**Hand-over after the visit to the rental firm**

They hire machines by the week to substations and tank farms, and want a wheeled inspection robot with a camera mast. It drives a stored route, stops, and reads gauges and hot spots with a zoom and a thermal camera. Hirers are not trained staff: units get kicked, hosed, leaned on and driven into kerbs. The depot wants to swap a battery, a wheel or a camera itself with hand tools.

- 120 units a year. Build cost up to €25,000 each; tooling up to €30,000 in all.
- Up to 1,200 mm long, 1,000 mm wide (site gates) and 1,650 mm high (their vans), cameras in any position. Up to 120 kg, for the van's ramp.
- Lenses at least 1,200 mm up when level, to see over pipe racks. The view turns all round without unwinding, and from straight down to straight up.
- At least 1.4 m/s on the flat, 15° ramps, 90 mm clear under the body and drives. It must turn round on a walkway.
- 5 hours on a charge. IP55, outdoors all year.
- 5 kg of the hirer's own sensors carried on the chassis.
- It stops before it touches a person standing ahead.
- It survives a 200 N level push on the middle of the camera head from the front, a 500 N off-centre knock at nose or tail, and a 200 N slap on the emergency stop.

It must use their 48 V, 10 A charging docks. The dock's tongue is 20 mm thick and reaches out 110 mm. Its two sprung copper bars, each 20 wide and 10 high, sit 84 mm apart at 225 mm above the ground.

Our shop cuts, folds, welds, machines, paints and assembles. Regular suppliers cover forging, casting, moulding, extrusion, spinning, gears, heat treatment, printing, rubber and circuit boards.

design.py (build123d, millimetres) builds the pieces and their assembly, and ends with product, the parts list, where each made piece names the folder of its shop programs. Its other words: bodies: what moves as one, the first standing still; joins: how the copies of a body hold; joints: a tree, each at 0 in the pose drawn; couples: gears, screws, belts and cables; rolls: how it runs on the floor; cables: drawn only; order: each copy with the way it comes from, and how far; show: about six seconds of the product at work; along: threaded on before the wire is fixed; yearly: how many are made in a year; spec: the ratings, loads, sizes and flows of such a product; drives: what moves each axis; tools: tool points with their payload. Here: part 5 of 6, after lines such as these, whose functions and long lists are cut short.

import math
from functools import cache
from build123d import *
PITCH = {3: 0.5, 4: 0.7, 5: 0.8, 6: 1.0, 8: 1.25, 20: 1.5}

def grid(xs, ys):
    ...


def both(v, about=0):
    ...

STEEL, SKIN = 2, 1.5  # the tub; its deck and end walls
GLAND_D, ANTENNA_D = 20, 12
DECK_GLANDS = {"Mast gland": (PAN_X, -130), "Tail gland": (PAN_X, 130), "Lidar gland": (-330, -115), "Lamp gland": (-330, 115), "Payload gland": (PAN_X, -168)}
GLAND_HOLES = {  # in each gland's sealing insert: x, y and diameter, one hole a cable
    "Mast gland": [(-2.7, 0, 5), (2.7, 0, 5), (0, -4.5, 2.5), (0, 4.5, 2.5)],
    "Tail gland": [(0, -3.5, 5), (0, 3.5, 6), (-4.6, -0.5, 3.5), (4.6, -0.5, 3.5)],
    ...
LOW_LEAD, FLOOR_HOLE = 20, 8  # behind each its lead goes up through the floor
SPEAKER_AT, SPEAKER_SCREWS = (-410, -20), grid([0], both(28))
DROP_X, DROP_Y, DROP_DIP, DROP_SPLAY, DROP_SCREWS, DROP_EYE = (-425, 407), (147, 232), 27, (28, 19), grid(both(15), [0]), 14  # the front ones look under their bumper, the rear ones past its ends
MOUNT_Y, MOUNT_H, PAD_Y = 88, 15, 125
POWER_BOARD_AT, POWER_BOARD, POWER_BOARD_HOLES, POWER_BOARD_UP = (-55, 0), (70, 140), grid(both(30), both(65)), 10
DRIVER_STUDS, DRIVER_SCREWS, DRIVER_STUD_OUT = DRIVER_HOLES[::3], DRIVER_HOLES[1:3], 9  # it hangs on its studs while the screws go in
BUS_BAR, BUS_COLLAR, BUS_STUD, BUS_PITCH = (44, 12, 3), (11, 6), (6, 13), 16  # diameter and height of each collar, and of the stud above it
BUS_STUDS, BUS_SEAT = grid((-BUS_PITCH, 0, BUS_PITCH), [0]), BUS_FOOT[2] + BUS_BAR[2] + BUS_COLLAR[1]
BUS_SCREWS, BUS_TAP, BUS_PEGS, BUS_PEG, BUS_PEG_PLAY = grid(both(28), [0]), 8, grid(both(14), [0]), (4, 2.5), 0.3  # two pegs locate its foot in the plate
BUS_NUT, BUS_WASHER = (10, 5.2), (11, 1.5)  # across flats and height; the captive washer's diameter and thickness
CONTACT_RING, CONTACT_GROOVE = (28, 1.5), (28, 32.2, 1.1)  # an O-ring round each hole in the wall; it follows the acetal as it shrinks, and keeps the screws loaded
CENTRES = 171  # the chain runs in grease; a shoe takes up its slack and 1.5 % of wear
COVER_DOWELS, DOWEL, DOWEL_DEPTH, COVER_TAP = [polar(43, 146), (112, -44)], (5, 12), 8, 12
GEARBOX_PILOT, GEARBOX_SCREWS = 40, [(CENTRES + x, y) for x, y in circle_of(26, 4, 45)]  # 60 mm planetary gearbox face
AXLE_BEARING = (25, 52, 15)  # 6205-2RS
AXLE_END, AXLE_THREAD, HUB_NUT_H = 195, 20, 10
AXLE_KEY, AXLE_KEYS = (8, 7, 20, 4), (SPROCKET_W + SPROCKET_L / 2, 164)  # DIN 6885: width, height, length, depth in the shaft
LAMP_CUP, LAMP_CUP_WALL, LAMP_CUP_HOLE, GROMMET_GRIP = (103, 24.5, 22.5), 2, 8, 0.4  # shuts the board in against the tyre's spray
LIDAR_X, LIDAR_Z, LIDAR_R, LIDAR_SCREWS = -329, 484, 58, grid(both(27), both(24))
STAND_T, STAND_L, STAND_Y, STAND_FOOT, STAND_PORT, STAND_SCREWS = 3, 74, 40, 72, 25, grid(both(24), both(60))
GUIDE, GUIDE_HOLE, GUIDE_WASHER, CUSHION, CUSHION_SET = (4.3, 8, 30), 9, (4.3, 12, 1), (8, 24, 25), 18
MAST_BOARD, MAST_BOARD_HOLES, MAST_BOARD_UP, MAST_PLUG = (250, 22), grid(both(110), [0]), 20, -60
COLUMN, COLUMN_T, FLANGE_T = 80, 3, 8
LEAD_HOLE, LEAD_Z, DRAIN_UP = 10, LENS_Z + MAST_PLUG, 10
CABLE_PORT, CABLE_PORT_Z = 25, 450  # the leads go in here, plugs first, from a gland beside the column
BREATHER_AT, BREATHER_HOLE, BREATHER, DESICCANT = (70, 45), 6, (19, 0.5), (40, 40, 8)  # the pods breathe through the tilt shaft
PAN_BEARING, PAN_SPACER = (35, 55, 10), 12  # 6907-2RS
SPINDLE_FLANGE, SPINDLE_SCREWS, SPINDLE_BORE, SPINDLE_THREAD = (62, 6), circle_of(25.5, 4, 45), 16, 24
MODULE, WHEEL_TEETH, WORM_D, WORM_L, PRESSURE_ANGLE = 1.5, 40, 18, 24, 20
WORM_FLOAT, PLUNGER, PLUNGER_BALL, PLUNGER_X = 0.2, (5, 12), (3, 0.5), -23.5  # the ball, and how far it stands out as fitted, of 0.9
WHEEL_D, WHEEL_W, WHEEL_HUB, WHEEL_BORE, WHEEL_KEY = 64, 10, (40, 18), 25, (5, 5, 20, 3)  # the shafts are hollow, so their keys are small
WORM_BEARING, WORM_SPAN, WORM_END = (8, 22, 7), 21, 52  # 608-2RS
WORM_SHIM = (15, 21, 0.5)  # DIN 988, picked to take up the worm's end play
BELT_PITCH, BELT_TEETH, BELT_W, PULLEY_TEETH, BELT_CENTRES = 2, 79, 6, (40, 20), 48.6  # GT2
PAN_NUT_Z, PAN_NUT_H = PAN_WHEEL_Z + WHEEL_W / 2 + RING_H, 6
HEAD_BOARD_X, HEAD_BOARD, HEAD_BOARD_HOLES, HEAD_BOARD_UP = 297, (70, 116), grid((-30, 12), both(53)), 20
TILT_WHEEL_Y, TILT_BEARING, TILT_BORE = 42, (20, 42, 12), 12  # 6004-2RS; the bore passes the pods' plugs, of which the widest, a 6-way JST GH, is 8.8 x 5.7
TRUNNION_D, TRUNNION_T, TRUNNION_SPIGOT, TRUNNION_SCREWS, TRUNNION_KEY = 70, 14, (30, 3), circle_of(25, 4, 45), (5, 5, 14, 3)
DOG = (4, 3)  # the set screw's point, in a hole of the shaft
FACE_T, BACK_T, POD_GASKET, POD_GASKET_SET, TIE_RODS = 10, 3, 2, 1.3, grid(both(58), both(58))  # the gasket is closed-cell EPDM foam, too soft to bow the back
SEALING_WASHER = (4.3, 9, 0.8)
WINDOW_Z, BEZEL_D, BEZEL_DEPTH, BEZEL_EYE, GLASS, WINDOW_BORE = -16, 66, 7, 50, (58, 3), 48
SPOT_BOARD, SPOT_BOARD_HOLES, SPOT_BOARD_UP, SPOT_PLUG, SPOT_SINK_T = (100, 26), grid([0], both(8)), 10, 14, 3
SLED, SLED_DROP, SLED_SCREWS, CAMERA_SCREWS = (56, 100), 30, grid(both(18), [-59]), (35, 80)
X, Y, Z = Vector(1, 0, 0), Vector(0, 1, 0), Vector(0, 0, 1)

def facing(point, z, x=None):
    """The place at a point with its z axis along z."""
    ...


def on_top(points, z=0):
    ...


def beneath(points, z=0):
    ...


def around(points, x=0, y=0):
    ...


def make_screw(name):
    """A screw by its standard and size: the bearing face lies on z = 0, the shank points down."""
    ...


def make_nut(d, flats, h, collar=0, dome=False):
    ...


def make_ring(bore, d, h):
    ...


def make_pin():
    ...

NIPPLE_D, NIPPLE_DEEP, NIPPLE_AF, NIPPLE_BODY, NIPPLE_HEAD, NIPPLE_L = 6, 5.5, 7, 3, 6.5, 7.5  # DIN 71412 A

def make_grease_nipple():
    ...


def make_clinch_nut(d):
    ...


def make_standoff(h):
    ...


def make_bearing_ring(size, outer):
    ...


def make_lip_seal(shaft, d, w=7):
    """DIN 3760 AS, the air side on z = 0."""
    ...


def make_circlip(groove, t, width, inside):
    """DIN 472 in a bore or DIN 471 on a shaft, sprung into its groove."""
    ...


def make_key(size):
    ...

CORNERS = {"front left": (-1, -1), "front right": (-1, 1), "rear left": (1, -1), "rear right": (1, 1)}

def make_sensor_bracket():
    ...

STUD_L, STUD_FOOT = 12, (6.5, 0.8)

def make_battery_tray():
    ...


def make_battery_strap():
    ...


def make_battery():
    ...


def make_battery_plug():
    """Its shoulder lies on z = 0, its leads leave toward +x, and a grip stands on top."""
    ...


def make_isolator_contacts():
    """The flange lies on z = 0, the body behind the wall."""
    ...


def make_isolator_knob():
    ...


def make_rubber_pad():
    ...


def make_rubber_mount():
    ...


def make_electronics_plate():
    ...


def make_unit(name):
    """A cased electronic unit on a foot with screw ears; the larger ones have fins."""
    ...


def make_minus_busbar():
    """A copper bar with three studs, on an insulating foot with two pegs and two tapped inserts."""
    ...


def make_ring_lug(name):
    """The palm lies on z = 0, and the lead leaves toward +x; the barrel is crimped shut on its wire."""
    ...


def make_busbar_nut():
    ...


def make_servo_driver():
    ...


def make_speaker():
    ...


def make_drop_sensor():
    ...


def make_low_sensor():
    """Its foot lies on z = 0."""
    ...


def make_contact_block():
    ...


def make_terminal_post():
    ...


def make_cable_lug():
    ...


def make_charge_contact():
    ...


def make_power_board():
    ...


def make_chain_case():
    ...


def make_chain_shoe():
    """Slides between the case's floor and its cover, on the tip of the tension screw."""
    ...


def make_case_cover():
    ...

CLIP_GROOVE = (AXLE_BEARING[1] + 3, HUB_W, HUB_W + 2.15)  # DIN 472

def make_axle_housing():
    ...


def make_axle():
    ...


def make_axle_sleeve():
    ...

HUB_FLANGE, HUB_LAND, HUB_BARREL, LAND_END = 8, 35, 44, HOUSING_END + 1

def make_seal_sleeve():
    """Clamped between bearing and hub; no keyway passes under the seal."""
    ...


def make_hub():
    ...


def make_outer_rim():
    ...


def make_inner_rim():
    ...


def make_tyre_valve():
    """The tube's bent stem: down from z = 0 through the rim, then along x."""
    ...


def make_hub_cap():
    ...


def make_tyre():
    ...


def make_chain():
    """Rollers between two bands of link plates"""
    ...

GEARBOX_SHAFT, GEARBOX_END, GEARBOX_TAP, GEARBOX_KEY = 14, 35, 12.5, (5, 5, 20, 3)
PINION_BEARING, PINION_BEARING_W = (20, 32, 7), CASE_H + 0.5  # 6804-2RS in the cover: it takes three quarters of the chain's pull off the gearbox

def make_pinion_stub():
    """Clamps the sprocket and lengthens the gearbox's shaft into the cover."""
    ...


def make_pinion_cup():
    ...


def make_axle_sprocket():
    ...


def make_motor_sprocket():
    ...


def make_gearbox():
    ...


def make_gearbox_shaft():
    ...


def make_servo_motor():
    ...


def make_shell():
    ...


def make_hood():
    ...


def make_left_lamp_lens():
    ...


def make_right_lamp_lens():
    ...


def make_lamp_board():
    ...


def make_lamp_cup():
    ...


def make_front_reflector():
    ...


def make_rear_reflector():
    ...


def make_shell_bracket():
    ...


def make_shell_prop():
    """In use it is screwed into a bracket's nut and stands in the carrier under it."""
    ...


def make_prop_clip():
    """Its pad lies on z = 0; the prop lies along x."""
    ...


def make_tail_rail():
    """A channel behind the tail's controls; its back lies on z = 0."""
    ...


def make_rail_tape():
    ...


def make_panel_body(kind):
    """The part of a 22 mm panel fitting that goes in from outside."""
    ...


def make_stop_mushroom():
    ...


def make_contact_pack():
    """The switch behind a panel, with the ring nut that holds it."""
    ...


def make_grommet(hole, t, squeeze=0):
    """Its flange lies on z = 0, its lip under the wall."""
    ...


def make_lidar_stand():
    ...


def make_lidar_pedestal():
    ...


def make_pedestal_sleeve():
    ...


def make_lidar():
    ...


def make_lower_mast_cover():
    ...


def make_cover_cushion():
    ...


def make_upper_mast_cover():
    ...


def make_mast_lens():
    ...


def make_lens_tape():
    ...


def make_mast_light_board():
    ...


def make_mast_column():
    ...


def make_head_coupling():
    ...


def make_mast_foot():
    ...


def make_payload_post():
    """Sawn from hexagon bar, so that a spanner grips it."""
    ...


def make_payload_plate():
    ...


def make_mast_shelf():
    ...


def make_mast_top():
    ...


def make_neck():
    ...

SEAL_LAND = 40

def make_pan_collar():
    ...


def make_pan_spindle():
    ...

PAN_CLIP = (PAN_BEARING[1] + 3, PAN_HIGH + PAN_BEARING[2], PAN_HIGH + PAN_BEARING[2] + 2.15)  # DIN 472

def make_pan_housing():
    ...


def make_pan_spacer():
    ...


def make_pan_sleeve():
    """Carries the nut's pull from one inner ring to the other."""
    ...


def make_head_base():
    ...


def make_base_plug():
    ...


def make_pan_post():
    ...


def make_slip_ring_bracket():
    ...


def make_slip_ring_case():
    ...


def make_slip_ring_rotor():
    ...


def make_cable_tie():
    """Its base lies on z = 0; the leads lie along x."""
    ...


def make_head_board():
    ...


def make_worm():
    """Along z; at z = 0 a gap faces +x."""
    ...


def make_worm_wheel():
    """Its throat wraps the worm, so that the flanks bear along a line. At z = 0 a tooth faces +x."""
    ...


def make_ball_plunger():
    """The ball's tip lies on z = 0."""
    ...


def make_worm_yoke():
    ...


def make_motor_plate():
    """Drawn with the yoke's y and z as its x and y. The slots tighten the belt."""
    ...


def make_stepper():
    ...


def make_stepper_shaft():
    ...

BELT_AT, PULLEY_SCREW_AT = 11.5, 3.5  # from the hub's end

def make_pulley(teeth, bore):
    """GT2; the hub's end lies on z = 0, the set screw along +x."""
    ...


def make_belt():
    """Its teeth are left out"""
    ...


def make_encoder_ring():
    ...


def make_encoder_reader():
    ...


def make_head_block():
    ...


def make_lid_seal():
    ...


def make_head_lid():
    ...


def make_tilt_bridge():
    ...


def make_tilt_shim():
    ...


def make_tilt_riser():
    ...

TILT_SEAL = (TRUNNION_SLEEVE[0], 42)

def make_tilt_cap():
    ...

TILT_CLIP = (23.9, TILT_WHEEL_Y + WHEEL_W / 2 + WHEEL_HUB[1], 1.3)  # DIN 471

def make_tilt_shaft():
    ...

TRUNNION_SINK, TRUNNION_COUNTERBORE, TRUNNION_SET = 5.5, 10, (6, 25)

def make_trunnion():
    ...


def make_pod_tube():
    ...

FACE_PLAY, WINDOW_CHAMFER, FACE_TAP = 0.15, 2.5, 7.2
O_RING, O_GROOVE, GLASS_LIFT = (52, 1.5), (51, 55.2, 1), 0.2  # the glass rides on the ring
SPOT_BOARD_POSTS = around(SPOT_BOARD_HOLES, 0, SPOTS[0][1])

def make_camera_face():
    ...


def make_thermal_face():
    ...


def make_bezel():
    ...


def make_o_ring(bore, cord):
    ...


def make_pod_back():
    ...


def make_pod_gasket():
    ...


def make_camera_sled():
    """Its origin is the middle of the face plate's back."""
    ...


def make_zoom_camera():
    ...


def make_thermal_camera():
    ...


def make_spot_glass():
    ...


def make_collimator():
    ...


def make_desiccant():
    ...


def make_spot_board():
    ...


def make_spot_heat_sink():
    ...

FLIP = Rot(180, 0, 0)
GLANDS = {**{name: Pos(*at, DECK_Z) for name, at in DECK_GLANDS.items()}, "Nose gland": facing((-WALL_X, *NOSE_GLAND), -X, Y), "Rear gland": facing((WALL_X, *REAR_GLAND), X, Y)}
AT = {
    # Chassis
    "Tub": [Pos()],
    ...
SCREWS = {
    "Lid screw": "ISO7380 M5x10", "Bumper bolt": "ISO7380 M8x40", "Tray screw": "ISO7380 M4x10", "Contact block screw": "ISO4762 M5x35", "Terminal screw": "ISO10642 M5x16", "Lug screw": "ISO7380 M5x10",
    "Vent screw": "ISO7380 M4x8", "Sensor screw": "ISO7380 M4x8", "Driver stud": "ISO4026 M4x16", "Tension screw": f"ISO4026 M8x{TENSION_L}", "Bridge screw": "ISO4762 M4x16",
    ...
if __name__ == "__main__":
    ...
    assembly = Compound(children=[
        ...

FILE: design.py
        *[at * make_speaker() for at in AT["Speaker"]],  # Speaker
        *[at * make_sensor_bracket() for at in AT["Sensor bracket"]],  # Sensor bracket
        *[at * make_clinch_nut(4) for at in AT["Sensor nut"]],  # Sensor nut
        *[at * make_drop_sensor() for at in AT["Drop sensor"]],  # Drop sensor
        *[at * make_screw(SCREWS["Sensor screw"]) for at in AT["Sensor screw"]],  # Sensor screw
        *[at * make_screw(SCREWS["Tray screw"]) for at in AT["Tray screw"]],  # Tray screw
        *[at * make_low_sensor() for at in AT["Low sensor"]],  # Low sensor
        *[at * make_screw(SCREWS["Low sensor screw"]) for at in AT["Low sensor screw"]],  # Low sensor screw
        *[at * make_grommet(FLOOR_HOLE, STEEL, GROMMET_GRIP) for at in AT["Floor grommet"]],  # Floor grommet
        *[at * make_contact_block() for at in AT["Contact block"]],  # Contact block
        *[at * make_o_ring(*CONTACT_RING) for at in AT["Contact seal"]],  # Contact seal
        *[at * make_screw(SCREWS["Contact block screw"]) for at in AT["Contact block screw"]],  # Contact block screw
        *[at * make_terminal_post() for at in AT["Terminal post"]],  # Terminal post
        *[at * make_charge_contact() for at in AT["Charge contact"]],  # Charge contact
        *[at * make_screw(SCREWS["Terminal screw"]) for at in AT["Terminal screw"]],  # Terminal screw
        *[at * make_cable_lug() for at in AT["Cable lug"]],  # Cable lug
        *[at * make_screw(SCREWS["Lug screw"]) for at in AT["Lug screw"]],  # Lug screw
        *[at * make_battery_tray() for at in AT["Battery tray"]],  # Battery tray
        *[at * make_battery() for at in AT["Battery"]],  # Battery
        *[at * make_battery_plug() for at in AT["Battery plug"]],  # Battery plug
        *[at * make_isolator_contacts() for at in AT["Isolator contacts"]],  # Isolator contacts
        *[at * make_isolator_knob() for at in AT["Isolator knob"]],  # Isolator knob
        *[at * make_screw(SCREWS["Isolator screw"]) for at in AT["Isolator screw"]],  # Isolator screw
        *[at * make_battery_strap() for at in AT["Battery strap"]],  # Battery strap
        *[at * make_nut(5, 8, 4.7, 1.5) for at in AT["Strap nut"]],  # Strap nut
        *[at * make_rubber_pad() for at in AT["Rubber pad"]],  # Rubber pad
        *[at * make_rubber_mount() for at in AT["Rubber mount"]],  # Rubber mount
        *[at * make_screw(SCREWS["Lower mount screw"]) for at in AT["Lower mount screw"]],  # Lower mount screw
        *[at * make_screw(SCREWS["Upper mount screw"]) for at in AT["Upper mount screw"]],  # Upper mount screw
        *[at * make_electronics_plate() for at in AT["Electronics plate"]],  # Electronics plate
        *[at * make_unit("Computer") for at in AT["Computer"]],  # Computer
        *[at * make_unit("Router") for at in AT["Router"]],  # Router
        *[at * make_unit("Safety controller") for at in AT["Safety controller"]],  # Safety controller
        *[at * make_unit("Converter") for at in AT["Converter"]],  # Converter
        *[at * make_unit("Contactor") for at in AT["Contactor"]],  # Contactor
        *[at * make_unit("Dock diode") for at in AT["Dock diode"]],  # Dock diode
        *[at * make_unit("Main fuse") for at in AT["Main fuse"]],  # Main fuse
        *[at * make_minus_busbar() for at in AT["Minus busbar"]],  # Minus busbar
        *[at * make_ring_lug("Main lug") for at in AT["Main lug"]],  # Main lug
        *[at * make_ring_lug("Branch lug") for at in AT["Branch lug"]],  # Branch lug
        *[at * make_ring_lug("Dock lug") for at in AT["Dock lug"]],  # Dock lug
        *[at * make_ring_lug("Charge lug") for at in AT["Charge lug"]],  # Charge lug
        *[at * make_busbar_nut() for at in AT["Busbar nut"]],  # Busbar nut
        *[at * make_screw(SCREWS["Busbar screw"]) for at in AT["Busbar screw"]],  # Busbar screw
        *[at * make_clinch_nut(4) for at in AT["Plate nut"]],  # Plate nut
        *[at * make_screw(SCREWS["Unit screw"]) for at in AT["Unit screw"]],  # Unit screw
        *[at * make_standoff(POWER_BOARD_UP) for at in AT["Power board standoff"]],  # Power board standoff
        *[at * make_power_board() for at in AT["Power board"]],  # Power board
        *[at * make_screw(SCREWS["Power board screw"]) for at in AT["Power board screw"]],  # Power board screw
        *[at * make_servo_driver() for at in AT["Servo driver"]],  # Servo driver
        *[at * make_screw(SCREWS["Driver stud"]) for at in AT["Driver stud"]],  # Driver stud
        *[at * make_nut(4, 7, 3.2, 1.8) for at in AT["Driver nut"]],  # Driver nut
        *[at * make_screw(SCREWS["Driver screw"]) for at in AT["Driver screw"]],  # Driver screw
        *[at * make_chain_case() for at in AT["Chain case"]],  # Chain case
        *[at * make_case_cover() for at in AT["Case cover"]],  # Case cover
        *[at * make_ring(0, *DOWEL) for at in AT["Cover dowel"]],  # Cover dowel
        *[at * make_screw(SCREWS["Cover screw"]) for at in AT["Cover screw"]],  # Cover screw
        *[at * make_screw(SCREWS["Case bolt"]) for at in AT["Case bolt"]],  # Case bolt
        *[at * make_pin() for at in AT["Case dowel"]],  # Case dowel
        *[at * make_grease_nipple() for at in AT["Grease nipple"]],  # Grease nipple
        *[at * make_chain_shoe() for at in AT["Chain shoe"]],  # Chain shoe
        *[at * make_screw(SCREWS["Tension screw"]) for at in AT["Tension screw"]],  # Tension screw
        *[at * make_nut(8, 13, 4) for at in AT["Tension nut"]],  # Tension nut
        *[at * make_gearbox() for at in AT["Gearbox"]],  # Gearbox
        *[at * make_gearbox_shaft() for at in AT["Gearbox shaft"]],  # Gearbox shaft
        *[at * make_servo_motor() for at in AT["Servo motor"]],  # Servo motor
        *[at * make_screw(SCREWS["Gearbox screw"]) for at in AT["Gearbox screw"]],  # Gearbox screw
        *[at * make_motor_sprocket() for at in AT["Motor sprocket"]],  # Motor sprocket
        *[at * make_pinion_stub() for at in AT["Pinion stub"]],  # Pinion stub
        *[at * make_screw(SCREWS["Sprocket screw"]) for at in AT["Sprocket screw"]],  # Sprocket screw
        *[at * make_pinion_cup() for at in AT["Pinion cup"]],  # Pinion cup
        *[at * make_screw(SCREWS["Cup screw"]) for at in AT["Cup screw"]],  # Cup screw
        *[at * make_bearing_ring(PINION_BEARING, False) for at in AT["Pinion bearing inner ring"]],  # Pinion bearing inner ring
        *[at * make_bearing_ring(PINION_BEARING, True) for at in AT["Pinion bearing outer ring"]],  # Pinion bearing outer ring
        *[at * make_chain() for at in AT["Chain"]],  # Chain
        *[at * make_axle_sprocket() for at in AT["Axle sprocket"]],  # Axle sprocket
        *[at * make_axle() for at in AT["Axle"]],  # Axle
        *[at * make_key(AXLE_KEY) for at in AT["Axle key"]],  # Axle key
        *[at * make_bearing_ring(AXLE_BEARING, False) for at in AT["Axle bearing inner ring"]],  # Axle bearing inner ring
        *[at * make_bearing_ring(AXLE_BEARING, True) for at in AT["Axle bearing outer ring"]],  # Axle bearing outer ring
        *[at * make_axle_sleeve() for at in AT["Axle sleeve"]],  # Axle sleeve
        *[at * make_axle_housing() for at in AT["Axle housing"]],  # Axle housing
        *[at * make_screw(SCREWS["Housing screw"]) for at in AT["Housing screw"]],  # Housing screw
        *[at * make_circlip(CLIP_GROOVE[0], 2, 4.7, True) for at in AT["Housing circlip"]],  # Housing circlip
        *[at * make_lip_seal(HUB_LAND, AXLE_BEARING[1]) for at in AT["Axle seal"]],  # Axle seal
        *[at * make_seal_sleeve() for at in AT["Seal sleeve"]],  # Seal sleeve
        *[at * make_hub() for at in AT["Hub"]],  # Hub
        *[at * make_nut(AXLE_THREAD, 30, HUB_NUT_H) for at in AT["Hub nut"]],  # Hub nut
        *[at * make_inner_rim() for at in AT["Inner rim"]],  # Inner rim
        *[at * make_clinch_nut(6) for at in AT["Rim nut"]],  # Rim nut
        *[at * make_tyre_valve() for at in AT["Tyre valve"]],  # Tyre valve
        *[at * make_outer_rim() for at in AT["Outer rim"]],  # Outer rim
        *[at * make_tyre() for at in AT["Tyre"]],  # Tyre
        *[at * make_hub_cap() for at in AT["Hub cap"]],  # Hub cap
        *[at * make_screw(SCREWS["Rim screw"]) for at in AT["Rim screw"]],  # Rim screw
        *[at * make_screw(SCREWS["Wheel bolt"]) for at in AT["Wheel bolt"]],  # Wheel bolt
        *[at * make_lidar_stand() for at in AT["Lidar stand"]],  # Lidar stand
        *[at * make_screw(SCREWS["Stand screw"]) for at in AT["Stand screw"]],  # Stand screw
        *[at * make_grommet(STAND_PORT, STAND_T) for at in AT["Lidar grommet"]],  # Lidar grommet
        *[at * make_lidar_pedestal() for at in AT["Lidar pedestal"]],  # Lidar pedestal
        *[at * make_pedestal_sleeve() for at in AT["Pedestal sleeve"]],  # Pedestal sleeve
        *[at * make_lidar() for at in AT["Lidar"]],  # Lidar
        *[at * make_screw(SCREWS["Lidar screw"]) for at in AT["Lidar screw"]],  # Lidar screw
        *[at * make_shell() for at in AT["Shell"]],  # Shell
        *[at * make_hood() for at in AT["Hood"]],  # Hood
        *[at * make_shell_bracket() for at in AT["Shell bracket"]],  # Shell bracket
        *[at * make_clinch_nut(6) for at in AT["Bracket nut"]],  # Bracket nut
        *[at * make_screw(SCREWS["Shell screw"]) for at in AT["Shell screw"]],  # Shell screw
        *[at * make_left_lamp_lens() for at in AT["Left lamp lens"]],  # Left lamp lens
        *[at * make_right_lamp_lens() for at in AT["Right lamp lens"]],  # Right lamp lens
        *[at * make_lamp_board() for at in AT["Lamp board"]],  # Lamp board
        *[at * make_screw(SCREWS["Lamp screw"]) for at in AT["Lamp screw"]],  # Lamp screw
        *[at * make_lamp_cup() for at in AT["Lamp cup"]],  # Lamp cup
        *[at * make_grommet(LAMP_CUP_HOLE, LAMP_CUP_WALL, GROMMET_GRIP) for at in AT["Lamp grommet"]],  # Lamp grommet
        *[at * make_prop_clip() for at in AT["Prop clip"]],  # Prop clip
        *[at * make_shell_prop() for at in AT["Shell prop"]],  # Shell prop
        *[at * make_front_reflector() for at in AT["Front reflector"]],  # Front reflector
        *[at * make_rear_reflector() for at in AT["Rear reflector"]],  # Rear reflector
        *[at * make_tail_rail() for at in AT["Tail rail"]],  # Tail rail
        *[at * make_rail_tape() for at in AT["Rail tape"]],  # Rail tape
        *[at * make_panel_body("stop") for at in AT["Stop button"]],  # Stop button
        *[at * make_stop_mushroom() for at in AT["Stop mushroom"]],  # Stop mushroom
        *[at * make_contact_pack() for at in AT["Stop contacts"]],  # Stop contacts
        *[at * make_panel_body("socket") for at in AT["Charge socket"]],  # Charge socket
        *[at * make_nut(22, 27, 4) for at in AT["Socket nut"]],  # Socket nut
        *[at * make_panel_body("key") for at in AT["Release key"]],  # Release key
        *[at * make_contact_pack() for at in AT["Release contacts"]],  # Release contacts
        *[at * make_panel_body("reset") for at in AT["Reset button"]],  # Reset button
        *[at * make_contact_pack() for at in AT["Reset contacts"]],  # Reset contacts
        *[at * make_panel_body("socket") for at in AT["Supply socket"]],  # Supply socket
        *[at * make_screw(SCREWS["Payload stud"]) for at in AT["Payload stud"]],  # Payload stud
        *[at * make_payload_post() for at in AT["Payload post"]],  # Payload post
        *[at * make_payload_plate() for at in AT["Payload plate"]],  # Payload plate
        *[at * make_screw(SCREWS["Payload screw"]) for at in AT["Payload screw"]],  # Payload screw
        *[at * make_mast_foot() for at in AT["Mast foot"]],  # Mast foot
        *[at * make_mast_column() for at in AT["Mast column"]],  # Mast column
        *[at * make_mast_shelf() for at in AT["Mast shelf"]],  # Mast shelf
        *[at * make_mast_top() for at in AT["Mast top"]],  # Mast top
        *[at * make_grommet(CABLE_PORT, COLUMN_T) for at in AT["Column grommet"]],  # Column grommet
        *[at * make_head_coupling() for at in AT["Head coupling"]],  # Head coupling
        *[at * make_screw(SCREWS["Mast bolt"]) for at in AT["Mast bolt"]],  # Mast bolt
        *[at * make_pin() for at in AT["Foot dowel"]],  # Foot dowel
        *[at * make_ring(*GUIDE) for at in AT["Cover guide"]],  # Cover guide
        *[at * make_cover_cushion() for at in AT["Cover cushion"]],  # Cover cushion
        *[at * make_lower_mast_cover() for at in AT["Lower mast cover"]],  # Lower mast cover
        *[at * make_ring(*GUIDE_WASHER) for at in AT["Guide washer"]],  # Guide washer
        *[at * make_screw(SCREWS["Lower cover screw"]) for at in AT["Lower cover screw"]],  # Lower cover screw
        *[at * make_grommet(LEAD_HOLE, COLUMN_T) for at in AT["Mast grommet"]],  # Mast grommet
        *[at * make_standoff(MAST_BOARD_UP) for at in AT["Mast light standoff"]],  # Mast light standoff
        *[at * make_mast_light_board() for at in AT["Mast light board"]],  # Mast light board
        *[at * make_screw(SCREWS["Mast light screw"]) for at in AT["Mast light screw"]],  # Mast light screw
        *[at * make_upper_mast_cover() for at in AT["Upper mast cover"]],  # Upper mast cover
        *[at * make_mast_lens() for at in AT["Mast lens"]],  # Mast lens
        *[at * make_lens_tape() for at in AT["Lens tape"]],  # Lens tape
        *[at * make_screw(SCREWS["Upper cover screw"]) for at in AT["Upper cover screw"]],  # Upper cover screw
        *[at * make_neck() for at in AT["Neck"]],  # Neck
        *[at * make_pan_collar() for at in AT["Pan collar"]],  # Pan collar
        *[at * make_screw(SCREWS["Head bolt"]) for at in AT["Head bolt"]],  # Head bolt
        *[at * make_pan_spindle() for at in AT["Pan spindle"]],  # Pan spindle
        *[at * make_screw(SCREWS["Spindle screw"]) for at in AT["Spindle screw"]],  # Spindle screw
        *[at * make_bearing_ring(PAN_BEARING, False) for at in AT["Pan bearing inner ring"]],  # Pan bearing inner ring
        *[at * make_bearing_ring(PAN_BEARING, True) for at in AT["Pan bearing outer ring"]],  # Pan bearing outer ring
        *[at * make_pan_spacer() for at in AT["Pan spacer"]],  # Pan spacer
        *[at * make_pan_sleeve() for at in AT["Pan sleeve"]],  # Pan sleeve
        *[at * make_circlip(PAN_CLIP[0], 2, 4.7, True) for at in AT["Pan circlip"]],  # Pan circlip
        *[at * make_lip_seal(SEAL_LAND, PAN_BEARING[1]) for at in AT["Pan seal"]],  # Pan seal
        *[at * make_pan_housing() for at in AT["Pan housing"]],  # Pan housing
        *[at * make_screw(SCREWS["Pan housing screw"]) for at in AT["Pan housing screw"]],  # Pan housing screw
        *[at * make_nut(SPINDLE_THREAD, 32, PAN_NUT_H) for at in AT["Pan nut"]],  # Pan nut
        *[at * make_head_base() for at in AT["Head base"]],  # Head base
        *[at * make_base_plug() for at in AT["Base plug"]],  # Base plug
        *[at * make_ring(0, *BREATHER) for at in AT["Breather"]],  # Breather
        *[at * make_pan_post() for at in AT["Pan post"]],  # Pan post
        *[at * make_screw(SCREWS["Post screw"]) for at in AT["Post screw"]],  # Post screw
        *[at * make_screw(SCREWS["Pan yoke screw"]) for at in AT["Pan yoke screw"]],  # Pan yoke screw
        *[at * make_slip_ring_bracket() for at in AT["Slip ring bracket"]],  # Slip ring bracket
        *[at * make_screw(SCREWS["Slip bracket screw"]) for at in AT["Slip bracket screw"]],  # Slip bracket screw
        *[at * make_slip_ring_case() for at in AT["Slip ring case"]],  # Slip ring case
        *[at * make_slip_ring_rotor() for at in AT["Slip ring rotor"]],  # Slip ring rotor
        *[at * make_screw(SCREWS["Slip ring screw"]) for at in AT["Slip ring screw"]],  # Slip ring screw
        *[at * make_worm_wheel() for at in AT["Worm wheel"]],  # Worm wheel
        *[at * make_key(WHEEL_KEY) for at in AT["Wheel key"]],  # Wheel key
        *[at * make_encoder_ring() for at in AT["Encoder ring"]],  # Encoder ring
        *[at * make_worm_yoke() for at in AT["Worm yoke"]],  # Worm yoke
        *[at * make_worm() for at in AT["Worm"]],  # Worm
        *[at * make_bearing_ring(WORM_BEARING, False) for at in AT["Worm bearing inner ring"]],  # Worm bearing inner ring
        *[at * make_bearing_ring(WORM_BEARING, True) for at in AT["Worm bearing outer ring"]],  # Worm bearing outer ring
        *[at * make_ring(*WORM_SHIM) for at in AT["Worm shim"]],  # Worm shim
        *[at * make_ball_plunger() for at in AT["Mesh plunger"]],  # Mesh plunger
        *[at * make_motor_plate() for at in AT["Motor plate"]],  # Motor plate
        *[at * make_screw(SCREWS["Motor plate screw"]) for at in AT["Motor plate screw"]],  # Motor plate screw
        *[at * make_stepper() for at in AT["Stepper"]],  # Stepper
        *[at * make_stepper_shaft() for at in AT["Stepper shaft"]],  # Stepper shaft
        *[at * make_screw(SCREWS["Stepper screw"]) for at in AT["Stepper screw"]],  # Stepper screw
        *[at * make_pulley(PULLEY_TEETH[0], WORM_BEARING[0]) for at in AT["Worm pulley"]],  # Worm pulley
        *[at * make_pulley(PULLEY_TEETH[1], 5) for at in AT["Motor pulley"]],  # Motor pulley
        *[at * make_screw(SCREWS["Worm pulley screw"]) for at in AT["Worm pulley screw"]],  # Worm pulley screw
        *[at * make_screw(SCREWS["Motor pulley screw"]) for at in AT["Motor pulley screw"]],  # Motor pulley screw
        *[at * make_belt() for at in AT["Belt"]],  # Belt
        *[at * make_encoder_reader() for at in AT["Encoder reader"]],  # Encoder reader
        *[at * make_screw(SCREWS["Reader screw"]) for at in AT["Reader screw"]],  # Reader screw
        *[at * make_head_block() for at in AT["Head block"]],  # Head block
        *[at * make_cable_tie() for at in AT["Cable tie"]],  # Cable tie
        *[at * make_screw(SCREWS["Block screw"]) for at in AT["Block screw"]],  # Block screw
        *[at * make_standoff(HEAD_BOARD_UP) for at in AT["Head board standoff"]],  # Head board standoff
        *[at * make_head_board() for at in AT["Head board"]],  # Head board
        *[at * make_screw(SCREWS["Head board screw"]) for at in AT["Head board screw"]],  # Head board screw
        *[at * make_head_lid() for at in AT["Head lid"]],  # Head lid
        *[at * make_lid_seal() for at in AT["Lid seal"]],  # Lid seal
        *[at * make_screw(SCREWS["Head lid screw"]) for at in AT["Head lid screw"]],  # Head lid screw
        *[at * make_tilt_riser() for at in AT["Tilt riser"]],  # Tilt riser
        *[at * make_tilt_shim() for at in AT["Tilt shim"]],  # Tilt shim
        *[at * make_tilt_bridge() for at in AT["Tilt bridge"]],  # Tilt bridge
        *[at * make_screw(SCREWS["Tilt yoke screw"]) for at in AT["Tilt yoke screw"]],  # Tilt yoke screw
        *[at * make_screw(SCREWS["Bridge screw"]) for at in AT["Bridge screw"]],  # Bridge screw
        *[at * make_tilt_shaft() for at in AT["Tilt shaft"]],  # Tilt shaft
        *[at * make_circlip(TILT_CLIP[0], 1.2, 3, False) for at in AT["Tilt circlip"]],  # Tilt circlip
        *[at * make_tilt_cap() for at in AT["Tilt cap"]],  # Tilt cap
        *[at * make_screw(SCREWS["Tilt cap screw"]) for at in AT["Tilt cap screw"]],  # Tilt cap screw
        *[at * make_bearing_ring(TILT_BEARING, False) for at in AT["Tilt bearing inner ring"]],  # Tilt bearing inner ring
        *[at * make_bearing_ring(TILT_BEARING, True) for at in AT["Tilt bearing outer ring"]],  # Tilt bearing outer ring
        *[at * make_lip_seal(*TILT_SEAL) for at in AT["Tilt seal"]],  # Tilt seal
        *[at * make_key(TRUNNION_KEY) for at in AT["Trunnion key"]],  # Trunnion key
        *[at * make_trunnion() for at in AT["Trunnion"]],  # Trunnion
        *[at * make_screw(SCREWS["Trunnion screw"]) for at in AT["Trunnion screw"]],  # Trunnion screw
        *[at * make_screw(SCREWS["Trunnion set screw"]) for at in AT["Trunnion set screw"]],  # Trunnion set screw
        *[at * make_pin() for at in AT["Stop pin"]],  # Stop pin
        *[at * make_pod_tube() for at in AT["Pod tube"]],  # Pod tube
        *[at * make_camera_face() for at in AT["Camera face"]],  # Camera face
        *[at * make_thermal_face() for at in AT["Thermal face"]],  # Thermal face
        *[at * make_o_ring(*O_RING) for at in AT["Window seal"]],  # Window seal
        *[at * make_ring(0, *GLASS) for at in AT["Camera window"]],  # Camera window
        *[at * make_ring(0, *GLASS) for at in AT["Thermal window"]],  # Thermal window
        *[at * make_bezel() for at in AT["Bezel"]],  # Bezel
        *[at * make_spot_glass() for at in AT["Spot glass"]],  # Spot glass
        *[at * make_standoff(SPOT_BOARD_UP) for at in AT["Spot standoff"]],  # Spot standoff
        *[at * make_spot_board() for at in AT["Spot board"]],  # Spot board
        *[at * make_collimator() for at in AT["Collimator"]],  # Collimator
        *[at * make_spot_heat_sink() for at in AT["Spot heat sink"]],  # Spot heat sink
        *[at * make_screw(SCREWS["Spot board screw"]) for at in AT["Spot board screw"]],  # Spot board screw

        *[at * make_camera_sled() for at in AT["Camera sled"]],  # Camera sled
        *[at * make_screw(SCREWS["Sled screw"]) for at in AT["Sled screw"]],  # Sled screw
        *[at * make_zoom_camera() for at in AT["Zoom camera"]],  # Zoom camera
        *[at * make_thermal_camera() for at in AT["Thermal camera"]],  # Thermal camera
        *[at * make_screw(SCREWS["Camera screw"]) for at in AT["Camera screw"]],  # Camera screw
        *[at * make_screw(SCREWS["Tie rod"]) for at in AT["Tie rod"]],  # Tie rod
        *[at * make_nut(4, 7, 3.2) for at in AT["Back nut"]],  # Back nut
        *[at * make_pod_gasket() for at in AT["Pod gasket"]],  # Pod gasket
        *[at * make_pod_back() for at in AT["Pod back"]],  # Pod back
        *[at * make_desiccant() for at in AT["Desiccant"]],  # Desiccant
        *[at * make_ring(*SEALING_WASHER) for at in AT["Sealing washer"]],  # Sealing washer
        *[at * make_nut(4, 7, 3.2, 1.6, True) for at in AT["Dome nut"]],  # Dome nut
    ])


# ---------------------------------------------------------------- the product

STEEL_SHEET, ALUMINIUM, ALUMINIUM_SHEET, ZINC_SHEET = "mild steel S235", "aluminium 6061-T6", "aluminium 5052-H32", "galvanised steel DX51D"
WHITE, GREY, DARK, BLACK = "#e4e4e6 paint", "#98989b paint", "#4c4c4e paint", "#1c1c1d paint"
SERVO_SET = "servo 48 V 200 W 3000 rpm with brake, encoder and 20:1 planetary gearbox, 60 mm"
STEPPER = "hybrid stepper motor 42 x 48, 24 V 1.5 A, 0.55 N m, with plug"
SLIP_RING = "capsule slip ring 22 mm, 4 x 5 A and Ethernet, hub 16"
MAIN_SWITCH = "rotary battery isolator switch 60 V DC 100 A, flange 80 x 80 with gasket, IP66, lockable, M8 studs with boots"
STOP = "emergency stop button 22 mm, 40 mm head, twist release"
HOUSED = "in a sealed housing, IP67, with ring nut M22"


def made(material, finish, *names):
    return {name: {"folder": name.lower().replace(" ", "_"), "material": material, "finish": finish} for name in names}


def bought(what, material, finish, grams, threads=(), **more):
    return {"bought": what, "material": material, "finish": finish, "grams": grams, **({"threads": list(threads)} if threads else {}), **more}


def thread(place, d, z0, z1, male=False, pitch=None):
    return {"male": male, "d": d, "pitch": pitch or PITCH[d], "from": list((place * Pos(0, 0, z0)).position), "to": list((place * Pos(0, 0, z1)).position)}


def taps(places, d, depth):
    return [thread(place, d, 0, -depth) for place in places]


def bearing(name, what, grams=None):
    rings = {f"{name} bearing {ring} ring": share for ring, share in (("inner", 0.4), ("outer", 0.6))}
    return {ring: bought(what, "bearing steel 100Cr6", "steel", grams * share) if grams else {"bought": what} for ring, share in rings.items()}


def circlip(what, grams):
    return bought(what, "spring steel", "blackened steel", grams, flexible=True)


def seal(size, grams):
    return bought(f"rotary shaft seal {size} x 7, type AS, nbr", "rubber NBR", "black rubber", grams)


def key(size):
    return bought("parallel key DIN6885 A {} x {} x {}, steel C45".format(*size), "steel C45", "steel", round(0.0072 * math.prod(size[:3]), 1))


def standoff(h):
    return bought(f"board standoff M3, {h} high, with stud", "brass C360", "brass", 0.2 * h, [thread(Pos(), 3, 0, -6, True), thread(Pos(), 3, h, h - 7)])


def gland(name):
    sizes = [d for *_, d in GLAND_HOLES[name]]
    insert = " and ".join(f"{sizes.count(d)} x {d}" for d in sorted(set(sizes)))
    return bought(f"cable gland M20 x 1.5, nylon, IP68, with sealing insert for {insert} mm", "PA6", "black plastic", 13, [thread(Pos(), GLAND_D, 0, -9, True, 1.5)])


def pulley(teeth, bore, grams):
    return bought(f"GT2 timing pulley with one set screw, {teeth} teeth, bore {bore}", ALUMINIUM, "aluminium", grams, [thread(facing((0, 0, PULLEY_SCREW_AT), X), 4, 9, bore / 2)])


def thin_nut(d, pitch, h, material, finish, grams):
    return bought(f"thin lock nut M{d} x {pitch}", material, finish, grams, [thread(Pos(), d, 0, h, pitch=pitch)])


PANEL_THREAD, PACK_THREAD = [thread(Pos(), 22, 0, -13, True, 1.5)], [thread(Pos(), 22, 0, -12, False, 1.5)]
CAMERA_THREADS = taps([facing((0, -SLED_DROP, -z), -Y) for z in CAMERA_SCREWS], 3, 6)

PIECES = {
    **made(STEEL_SHEET, BLACK, "Tub", "Front wall", "Rear wall", "Drive pad", "Shell carrier", "Nose tray", "Tail lug", "Deck", "Deck rib", "Bumper arm", "Bumper bar"),
    **made(STEEL_SHEET, "zinc steel", "Arm sleeve"),
    **made(ZINC_SHEET, "zinc steel", "Shell bracket", "Sensor bracket", "Camera sled"),
    **made(ALUMINIUM_SHEET, "aluminium", "Battery tray", "Battery strap", "Front lid", "Rear lid", "Electronics plate", "Lidar stand", "Tail rail", "Slip ring bracket", "Motor plate", "Spot heat sink"),
    **made("foam", "black foam", "Front gasket", "Rear gasket", "Cover cushion", "Pod gasket", "Rail tape", "Lens tape"),
    **made("acetal (POM)", "black plastic", "Contact block", "Chain shoe"),
    **made("acetal (POM)", "#4c4c4e plastic", "Lidar pedestal"),
    **made("copper", "nickel", "Charge contact"),
    **made("brass C360", "brass", "Terminal post"),
    **made(ALUMINIUM, "black", "Chain case", "Case cover", "Pinion cup", "Axle housing", "Hub cap", "Pan collar", "Tilt cap", "Trunnion", "Bezel", "Payload post", "Payload plate"),
    **made(ALUMINIUM, "aluminium", "Axle sleeve", "Mast foot", "Mast column", "Mast shelf", "Mast top", "Pan housing", "Pan spacer", "Pan sleeve", "Pan post", "Worm yoke", "Tilt riser", "Tilt bridge", "Shell prop"),
    **made(ALUMINIUM, WHITE, "Neck", "Head base", "Head lid", "Camera face", "Thermal face", "Pod back"),
    **made("aluminium 6063-T6", WHITE, "Pod tube"),
    **made("aluminium A356", WHITE, "Head block"),
    **made("alloy steel 42CrMo4", "blackened steel", "Axle"),
    **made("steel C45", "zinc steel", "Hub"),
    **made("steel C45", "steel", "Pinion stub"),
    **made(ALUMINIUM_SHEET, BLACK, "Inner rim", "Outer rim"),
    **made("stainless steel 303", "stainless steel", "Seal sleeve", "Pan spindle", "Tilt shaft"),
    **made("stainless steel 304", "stainless steel", "Tilt shim"),
    **made("alloy steel 42CrMo4", "steel", "Worm"),
    **made("ABS", WHITE, "Shell"),
    **made("ABS", GREY, "Hood"),
    **made("PA6", WHITE, "Lower mast cover", "Upper mast cover"),
    **made("PETG", "#505052 plastic", "Left lamp lens", "Right lamp lens"),
    **made("PETG", "black plastic", "Lamp cup"),
    **made("acrylic", "#3f95e6 plastic", "Mast lens"),
    **made("PET", "#e3e021 plastic", "Front reflector"),
    **made("PET", "#3f8fd0 plastic", "Rear reflector"),
    **made("FR4", "green", "Power board", "Head board"),
    **made("FR4", "white", "Lamp board", "Mast light board"),
    **made("FR4", "black", "Spot board"),
    # Screws are A2 stainless and go in with thread lock, which also seals those that pass a wall
    **{name: {"bought": what} for name, what in SCREWS.items()},
    **{name: {"bought": what} for name, what in {
        "Weld nut": "ISO4032 M8", "Tail nut": "ISO4032 M8", "Isolator nut": "CLINCH M4", "Deck nut": "CLINCH M5", "Wall nut": "CLINCH M5", "Plate nut": "CLINCH M4", "Rim nut": "CLINCH M6", "Bracket nut": "CLINCH M6", "Strap nut": "ISO7040 M5", "Bumper nut": "ISO7040 M8",
        "Floor nut": "CLINCH M4", "Lid nut": "CLINCH M4", "Sensor nut": "CLINCH M4", "Driver nut": "ISO10511 M4", "Tension nut": "ISO4035 M8", "Case dowel": "ISO2338 6x16", "Foot dowel": "ISO2338 6x16", "Stop pin": "ISO2338 6x16",
        "Rubber pad": "FOOT 20x5", "Cover dowel": "ISO2338 5x12", "Window seal": "ORING 52x1.5", "Contact seal": "ORING 28x1.5", "Back nut": "ISO4032 M4", "Sealing washer": "NYLON M4", "Dome nut": "DIN1587 M4"}.items()},
    **bearing("Axle", "BEARING 6205"),
    **bearing("Pinion", "BEARING 6804"),
    **bearing("Pan", "ball bearing 6907-2RS, 35 x 55 x 10", 75),
    **bearing("Tilt", "BEARING 6004"),
    **bearing("Worm", "BEARING 608"),
    **{name: gland(name) for name in GLANDS},
    "Head lid screw": bought("countersunk sealing screw M4 x 10, A2, with an O-ring under its head", "stainless steel 304", "stainless steel", 1.2, [thread(Pos(), 4, -2.5, -10, True)]),
    "Trunnion set screw": bought("set screw with dog point M6 x 25, ISO 4028, A2", "stainless steel 304", "stainless steel", 4, [thread(Pos(), 6, 0, DOG[1] - TRUNNION_SET[1], True)]),
    "Grease nipple": bought("grease nipple M6, DIN 71412 A, straight", "zinc steel", "zinc steel", 3.1, [thread(Pos(), NIPPLE_D, -NIPPLE_DEEP, 0, True)]),
    "Cover guide": bought("aluminium round spacer M4 x 30, plain, outside 8", ALUMINIUM, "aluminium", 2.9),
    "Guide washer": bought("large or penny washer M4, 12 x 1, zinc steel", STEEL_SHEET, "zinc steel", 0.8),
    "Prop clip": bought("self-adhesive nylon clip for a 10 mm rod", "PA6", "black plastic", 1.8, flexible=True),
    "Cable tie": bought("cable tie 3.6 x 140, nylon, on a 19 x 19 base for bonding with epoxy", "PA6", "black plastic", 1.4),
    "Cable lug": bought("ring lug M5 for 2.5 mm2, bent 90 degrees, tinned", "copper", "nickel", 2),
    "Breather": bought("self-adhesive membrane vent 19 mm on a polyester carrier, IP67", "PET", "white plastic", 0.2),
    "Desiccant": bought("self-adhesive silica gel pack 10 g in a polyester pouch", "PET", "white plastic", 11),
    "Collimator": bought("LED collimator 10 degrees, 27.6 x 16, in a self-adhesive holder that shuts its sides", "acrylic", "clear", 6),
    "Filter fan": bought("filter fan 92 mm, 24 V 3 W, 40 m3/h, IP55, with louvres, filter mat and gasket", "ABS", "black plastic", 190),
    "Exit filter": bought("exit filter 92 mm, IP55, with louvres, filter mat and gasket", "ABS", "black plastic", 60),
    "Battery stud": bought("weld stud M5 x 12, ISO 13918 PT", STEEL_SHEET, "steel", 2, [thread(Pos(), 5, STUD_FOOT[1], STUD_L, True)]),
    "Lid spacer": bought("aluminium round spacer M5 x 4, plain, outside 10", ALUMINIUM, "aluminium", 0.6),
    "Pedestal sleeve": bought("aluminium round spacer M5 x 60, plain, outside 10", ALUMINIUM, "aluminium", 9.2),
    "Bumper plug": bought("tube end plug for tube 40 x 10 x 1-2", "HDPE", "black plastic", 2),
    "Base plug": bought("rubber blanking plug with pull tab for a 12 mm hole", "rubber EPDM", "black rubber", 1.5),
    "Lid seal": bought("O-ring 245 x 1.5, nbr", "rubber NBR", "black rubber", 1.7),
    **{name: bought("rubber grommet for a 25 mm hole, 3 mm panel", "rubber EPDM", "black rubber", 2) for name in ("Lidar grommet", "Column grommet")},
    "Mast grommet": bought("rubber grommet for a 10 mm hole, 3 mm panel", "rubber EPDM", "black rubber", 0.6),
    **{name: bought("sealing grommet for an 8 mm hole, 2 mm panel, 4 mm cable", "rubber EPDM", "black rubber", 0.4) for name in ("Lamp grommet", "Floor grommet")},
    "Gland nut": thin_nut(GLAND_D, 1.5, 5, STEEL_SHEET, "steel", 11),
    "Antenna": bought("LTE and Wi-Fi puck antenna, M12 stud", "ABS", "black plastic", 60, [thread(Pos(), ANTENNA_D, 0, -10, True, 1)]),
    "Antenna nut": thin_nut(ANTENNA_D, 1, 4, STEEL_SHEET, "steel", 4),
    "Safety edge": bought("safety edge 40 x 12, normally closed, 444 long, lead out of its back", "rubber EPDM", "#1c1c1d rubber", 190),
    "Tail edge": bought("safety edge 40 x 55, hollow, 30 mm of travel, normally closed, 444 long, lead out of its back", "rubber EPDM", "#1c1c1d rubber", 400),
    "Low sensor": bought("ultrasonic safety sensor, 2.5 m, fan 35 x 10 degrees, switched fields with two outputs, IP67, 24 V 1 W", "ABS", "black plastic", 50),
    "Speaker": bought("weatherproof speaker 8 ohm 5 W", "ABS", "black plastic", 90, taps(beneath(SPEAKER_SCREWS), 4, 8)),
    "Drop sensor": bought("time-of-flight distance sensor, 2 m, window output, IP67, 24 V 0.5 W", "ABS", "black plastic", 25, taps(beneath(DROP_SCREWS), 4, 8)),
    "Battery": bought("battery pack LiFePO4 48 V 20 Ah 60 A, 100 A for 10 s, with protection, thermistor, blocked charge port, a 100 W heating film fed from that port below 5 degrees C, a touch-proof socket on top and two lifting straps", "ABS", "#27406b plastic", 9800),
    "Battery plug": bought("angled battery plug 60 V 100 A, two poles for one lead of 10 to 16 mm2 each and a charge pole for 4 mm2, keyed, touch-proof, with pull grip", "PA6", "orange plastic", 110),
    "Rubber mount": bought("rubber buffer mount 15 x 15 M4, two tapped holes", "rubber NR", "black rubber", 8, taps([Pos(0, 0, MOUNT_H), FLIP], 4, 6)),
    "Computer": bought("fanless computer with inertial unit and CAN, 24 V 40 W", ALUMINIUM, "dark grey paint", 900),
    "Router": bought("LTE and Wi-Fi router with three Ethernet ports, 24 V 7 W", ALUMINIUM, "dark grey paint", 300),
    "Safety controller": bought("safety controller with two-channel inputs, monitored reset, speed and direction monitor, four 2 A outputs and CAN, 24 V 4 W", "PA6", "yellow plastic", 220),
    "Converter": bought("DC converter 48 V to 24 V 240 W, with input fuse", ALUMINIUM, "aluminium", 480),
    "Contactor": bought("DC contactor 48 V 100 A with mirror contact, coil 24 V 3 W", "PA6", "black plastic", 190),
    "Dock diode": bought("ideal diode 80 V 20 A with 15 A fuse, potted", ALUMINIUM, "black paint", 60),
    "Main fuse": bought("fuse 58 V 60 A, slow, in its holder", "PA6", "black plastic", 45),
    "Minus busbar": bought(
        "busbar 60 V 100 A, tinned copper with three M6 steel studs, on an insulating foot with two M4 brass inserts", "PA6", "black plastic", 52,
        [thread(at, BUS_STUD[0], 0, BUS_STUD[1], True) for at in on_top(BUS_STUDS, BUS_SEAT)] + taps(beneath(BUS_SCREWS), 4, BUS_TAP)),
    "Main lug": bought("tubular ring lug M6 for 16 mm2, tinned", "copper, tinned", "tin", 4.9),
    "Branch lug": bought("tubular ring lug M6 for 10 mm2, tinned", "copper, tinned", "tin", 3.6),
    "Dock lug": bought("ring lug M6 for 2.5 mm2, DIN 46234, tinned", "copper, tinned", "tin", 1),
    "Charge lug": bought("ring lug M6 for 1 mm2, DIN 46234, tinned", "copper, tinned", "tin", 0.8),
    "Busbar nut": bought("hexagon nut M6 with captive conical spring washer, A2", "stainless steel 304", "stainless steel", 3.2, [thread(Pos(0, 0, BUS_WASHER[1]), BUS_STUD[0], 0, BUS_NUT[1])]),  # tightened to 4 N m
    "Servo driver": bought("dual servo driver 48 V, 2 x 10 A, 2 x 20 A peak, inrush limiter, brake terminals, encoder outputs, CAN", ALUMINIUM, "dark grey paint", 650, taps(beneath(DRIVER_SCREWS), 4, 8)),
    "Power board standoff": standoff(POWER_BOARD_UP),
    "Mast light standoff": standoff(MAST_BOARD_UP),
    "Head board standoff": standoff(HEAD_BOARD_UP),
    "Spot standoff": standoff(SPOT_BOARD_UP),
    "Servo motor": bought(SERVO_SET, ALUMINIUM, "black paint", 1300),
    "Gearbox": bought(SERVO_SET, "steel C45", "steel", 980, taps(on_top(around(GEARBOX_SCREWS, -CENTRES)), 5, 11)),
    "Gearbox shaft": bought(SERVO_SET, "steel C45", "steel", 120, taps([Pos(0, 0, GEARBOX_END)], 5, GEARBOX_TAP)),
    "Motor sprocket": bought("sprocket 06B-1, 13 teeth, bore 14, keyway 5", "steel C45", "blackened steel", 105),
    "Axle sprocket": bought("sprocket 06B-1, 19 teeth, bore 25, keyway 8, hub turned to 38", "steel C45", "blackened steel", 180),
    "Chain": bought("roller chain 06B-1, simplex, 52 pitches", "steel C45", "steel", 200),
    "Worm shim": bought("shim ring 15 x 21 x 0.5, steel, DIN 988", "steel DC01", "steel", 0.7),
    "Housing circlip": circlip("bore circlip DIN 472 52 x 2, groove 55 x 2.15", 8.2),
    "Pan circlip": circlip("bore circlip DIN 472 55 x 2, groove 58 x 2.15", 8.3),
    "Tilt circlip": circlip("shaft circlip DIN 471 25 x 1.2, groove 23.9 x 1.3", 1.9),
    "Axle seal": seal("35 x 52", 14),
    "Pan seal": seal("40 x 55", 14),
    "Tilt seal": seal("30 x 42", 9),
    "Axle key": key(AXLE_KEY),
    "Wheel key": key(WHEEL_KEY),
    "Trunnion key": key(TRUNNION_KEY),
    "Tyre": bought("pneumatic tyre 12 x 5.00-6 with chevron lugs and inner tube, 300 x 125, run at 0.6 bar", "rubber NR", "#242424 rubber", 1900),  # tyre and tube are drawn as one
    "Tyre valve": bought("bent tyre valve with cap", "brass C360", "nickel", 12),
    "Lidar": bought("outdoor safety laser scanner, 25 m, switched protective fields with two outputs, Ethernet, 24 V 8 W", ALUMINIUM, DARK, 1000, taps(beneath(LIDAR_SCREWS), 5, 10)),
    "Stop button": bought(STOP, "PA6", "yellow plastic", 20, PANEL_THREAD),
    "Stop mushroom": bought(STOP, "PA6", "red plastic", 15),
    "Stop contacts": bought(f"contact block 3 NC, 24 V 3 A, {HOUSED}", "PA6", "black plastic", 45, PACK_THREAD),
    "Isolator knob": bought(MAIN_SWITCH, "PA6", "red plastic", 30),
    "Isolator contacts": bought(MAIN_SWITCH, "PA6", "black plastic", 290),
    "Release key": bought("key lock head 22 mm, 2 positions, spring return", "PA6", "black plastic", 35, PANEL_THREAD),
    "Release contacts": bought(f"contact block 1 NO + 1 NC, 24 V 3 A, {HOUSED}", "PA6", "black plastic", 35, PACK_THREAD),
    "Reset button": bought("push button head 22 mm, flush", "PA6", "blue plastic", 15, PANEL_THREAD),
    "Reset contacts": bought(f"contact block 1 NO, 24 V 3 A, {HOUSED}", "PA6", "black plastic", 30, PACK_THREAD),
    "Charge socket": bought("charge socket 22 mm, 60 V 10 A, IP67, with four signal poles and cap", "PA6", "black plastic", 25, PANEL_THREAD),
    "Supply socket": bought("supply socket 22 mm, 24 V 2 A, two poles, IP67, with cap", "PA6", "black plastic", 25, PANEL_THREAD),
    "Socket nut": thin_nut(22, 1.5, 4, "PA6", "black plastic", 2),
    "Hub nut": thin_nut(AXLE_THREAD, PITCH[AXLE_THREAD], HUB_NUT_H, "steel C45", "zinc steel", 35),
    "Pan nut": thin_nut(SPINDLE_THREAD, 1.5, PAN_NUT_H, "steel C45", "zinc steel", 20),
    "Slip ring case": bought(SLIP_RING, "PA6", "black plastic", 30),
    "Slip ring rotor": bought(SLIP_RING, "PA6", "black plastic", 12),
    "Head coupling": bought("M12 plug and socket, Y-coded, 4 x 6 A and Ethernet, IP67, moulded onto their leads", "PA6", "black plastic", 35),
    "Worm wheel": bought(f"throated worm wheel, bronze CuSn12, module {MODULE}, {WHEEL_TEETH} teeth, for a single-start right-hand worm of {WORM_D}, bore 25, keyway 5", "phosphor bronze", "bronze", 325),
    "Mesh plunger": bought("ball plunger M5 x 12, slot, steel, heavy spring, 15 to 22 N", "steel C45", "blackened steel", 1.3, [thread(Pos(), PLUNGER[0], PLUNGER_BALL[1], PLUNGER_BALL[1] + PLUNGER[1], True)]),
    "Stepper": bought(STEPPER, "steel DC01", "black paint", 360, taps(on_top(grid(both(15.5), both(15.5))), 3, 4.5)),
    "Stepper shaft": bought(STEPPER, "steel C45", "steel", 5),
    "Worm pulley": pulley(PULLEY_TEETH[0], WORM_BEARING[0], 14),
    "Motor pulley": pulley(PULLEY_TEETH[1], 5, 7),
    "Belt": bought(f"timing belt round-tooth {BELT_PITCH} mm, {BELT_W} wide, endless, {BELT_PITCH * BELT_TEETH} long, {BELT_TEETH} teeth", "rubber CR", "black rubber", 1.5, flexible=True),
    "Encoder ring": bought("magnetic code ring 56 mm on a hub, bore 25", ALUMINIUM, "blackened steel", 70),
    "Encoder reader": bought("absolute magnetic encoder read head, 5 V 0.3 W, SSI", ALUMINIUM, "black plastic", 14),
    "Zoom camera": bought("30 x zoom camera with two-channel Ethernet encoder and RS-485, 12 V 5 W", ALUMINIUM, "black paint", 300, CAMERA_THREADS),
    "Thermal camera": bought("thermal camera 640 x 512 with 25 mm lens, video out, 12 V 3 W", ALUMINIUM, "black paint", 260, CAMERA_THREADS),
    "Camera window": bought("coated glass window 58 x 3", "glass", "#1b1b1d glass", 20),
    "Thermal window": bought("germanium window 58 x 3", "glass", "#1b1b1d glass", 42),
    "Spot glass": bought("domed glass lens 32.8 x 7, with a flat rim", "glass", "#2b2b2d glass", 9),
}
for face in ("Camera face", "Thermal face"):
    PIECES[face]["threads"] = taps(beneath(TIE_RODS + SLED_SCREWS, -FACE_T), 4, FACE_TAP) + taps(beneath(SPOT_BOARD_POSTS, -FACE_T), 3, FACE_TAP) * (face == "Camera face")


def every(*names):
    return [f"{name}-{k + 1}" for name in names for k in range(len(AT[name]))]


def share(k, of, *names):
    """The k-th of so many equal shares of each name's copies."""
    return [copy for name in names for copy in every(name)[k * len(AT[name]) // of : (k + 1) * len(AT[name]) // of]]


def joined(how, *pairs):
    """Each copy of the first name with its share of the second's."""
    return [[copy, every(other)[k * len(AT[other]) // len(AT[name])], how] for name, other in pairs for k, copy in enumerate(every(name))]


AXES = ("pan", "tilt")
WHEEL_PIECES = ("Axle", "Axle key", "Axle sprocket", "Axle bearing inner ring", "Axle sleeve", "Seal sleeve", "Hub", "Hub nut", "Inner rim", "Rim nut", "Tyre valve", "Outer rim", "Tyre", "Hub cap", "Rim screw", "Wheel bolt")
POD_PIECES = list(AT)[list(AT).index("Trunnion key") :]
BODIES = {
    "frame": every("Tub"),
    **{f"{corner} wheel": share(k, 4, *WHEEL_PIECES) for k, corner in enumerate(CORNERS)},
    **{f"{corner} pinion": share(k, 4, "Gearbox shaft", "Motor sprocket", "Pinion stub", "Sprocket screw", "Pinion bearing inner ring") for k, corner in enumerate(CORNERS)},
    "head": every(
        "Pan bearing outer ring", "Pan spacer", "Pan circlip", "Pan seal", "Pan housing", "Pan housing screw", "Head base", "Base plug", "Breather", "Pan post", "Post screw", "Pan yoke screw", "Slip ring bracket", "Slip bracket screw", "Slip ring case", "Slip ring screw",
        "Worm yoke", "Worm bearing outer ring", "Worm shim", "Mesh plunger", "Motor plate", "Motor plate screw", "Stepper", "Stepper screw", "Belt", "Encoder reader", "Reader screw",
        "Head block", "Cable tie", "Block screw", "Head board standoff", "Head board", "Head board screw", "Head lid", "Lid seal", "Head lid screw", "Tilt riser", "Tilt shim", "Tilt bridge", "Tilt yoke screw", "Bridge screw", "Tilt cap", "Tilt cap screw", "Tilt bearing outer ring", "Tilt seal"),
    "pods": every("Tilt shaft", "Tilt circlip", "Tilt bearing inner ring", *POD_PIECES) + share(1, 2, "Worm wheel", "Wheel key", "Encoder ring"),
    **{f"{axis} worm": share(k, 2, "Worm", "Worm bearing inner ring", "Worm pulley", "Worm pulley screw") for k, axis in enumerate(AXES)},
    **{f"{axis} rotor": share(k, 2, "Stepper shaft", "Motor pulley", "Motor pulley screw") for k, axis in enumerate(AXES)},
}

JOINS = [
    *joined("weld", ("Front wall", "Tub"), ("Rear wall", "Tub"), ("Drive pad", "Tub"), ("Shell carrier", "Tub"), ("Nose tray", "Front wall"), ("Deck", "Tub"), ("Deck", "Front wall"), ("Deck", "Rear wall"), ("Deck rib", "Deck"), ("Weld nut", "Deck rib")),
    *joined("weld", ("Drive pad", "Deck"), ("Battery stud", "Tub"), ("Bumper arm", "Bumper bar"), ("Mast foot", "Mast column"), ("Mast shelf", "Mast column"), ("Mast top", "Mast column")),
    *joined("weld", ("Tail lug", "Rear wall"), ("Tail nut", "Tub"), ("Antenna nut", "Deck")), *[[nut, wall, "weld"] for nut, wall in zip(every("Gland nut"), ["Deck-1"] * len(DECK_GLANDS) + every("Front wall", "Rear wall"))],
    *joined("press", ("Floor nut", "Tub"), ("Lid nut", "Front lid"), ("Sensor nut", "Sensor bracket"), ("Case dowel", "Chain case"), ("Foot dowel", "Mast foot"), ("Stop pin", "Trunnion")),
    *joined("press", ("Isolator nut", "Rear wall"), ("Terminal post", "Contact block"), ("Pedestal sleeve", "Lidar pedestal"), ("Battery plug", "Battery")),
    *joined("press", ("Deck nut", "Deck"), ("Wall nut", "Rear wall"), ("Plate nut", "Electronics plate"), ("Rim nut", "Inner rim"), ("Bracket nut", "Shell bracket")),
    *joined("press", ("Cover dowel", "Chain case"), ("Bumper plug", "Bumper bar"), ("Axle seal", "Axle housing"), ("Base plug", "Head base")),
    *joined("press", ("Pan bearing outer ring", "Pan housing"), ("Pan seal", "Pan housing"), ("Worm bearing inner ring", "Worm"), ("Tilt bearing outer ring", "Tilt cap"), ("Tilt seal", "Tilt cap")),
    *[[ring, axle, "press"] for ring, axle in zip(every("Axle bearing inner ring")[::2], every("Axle"))],
    # Rings that slide into place behind a pressed one are set with retaining compound of medium strength
    *[[ring, case, "glue"] for ring, case in zip(every("Axle bearing outer ring")[::2], every("Chain case"))], *joined("glue", ("Pinion bearing inner ring", "Pinion stub")),
    *[[ring, yoke, "glue"] for ring, yoke in zip(every("Worm bearing outer ring")[1::2], every("Worm yoke"))],
    *joined("press", ("Tyre", "Inner rim"), ("Tyre", "Outer rim")),  # the air presses the beads onto the rim
    *joined("glue", ("Tyre valve", "Tyre")),  # vulcanised to the tube, and fitted with it
    ["Bezel-1", "Camera face-1", "press"], ["Bezel-2", "Thermal face-1", "press"], ["Encoder ring-2", "Tilt shaft-1", "glue"], ["Tail edge-1", "Bumper bar-2", "glue"],
    *joined("glue", ("Safety edge", "Bumper bar"), ("Rubber pad", "Battery strap"), ("Hood", "Shell"), ("Shell bracket", "Shell"), ("Rail tape", "Shell"), ("Tail rail", "Rail tape")),
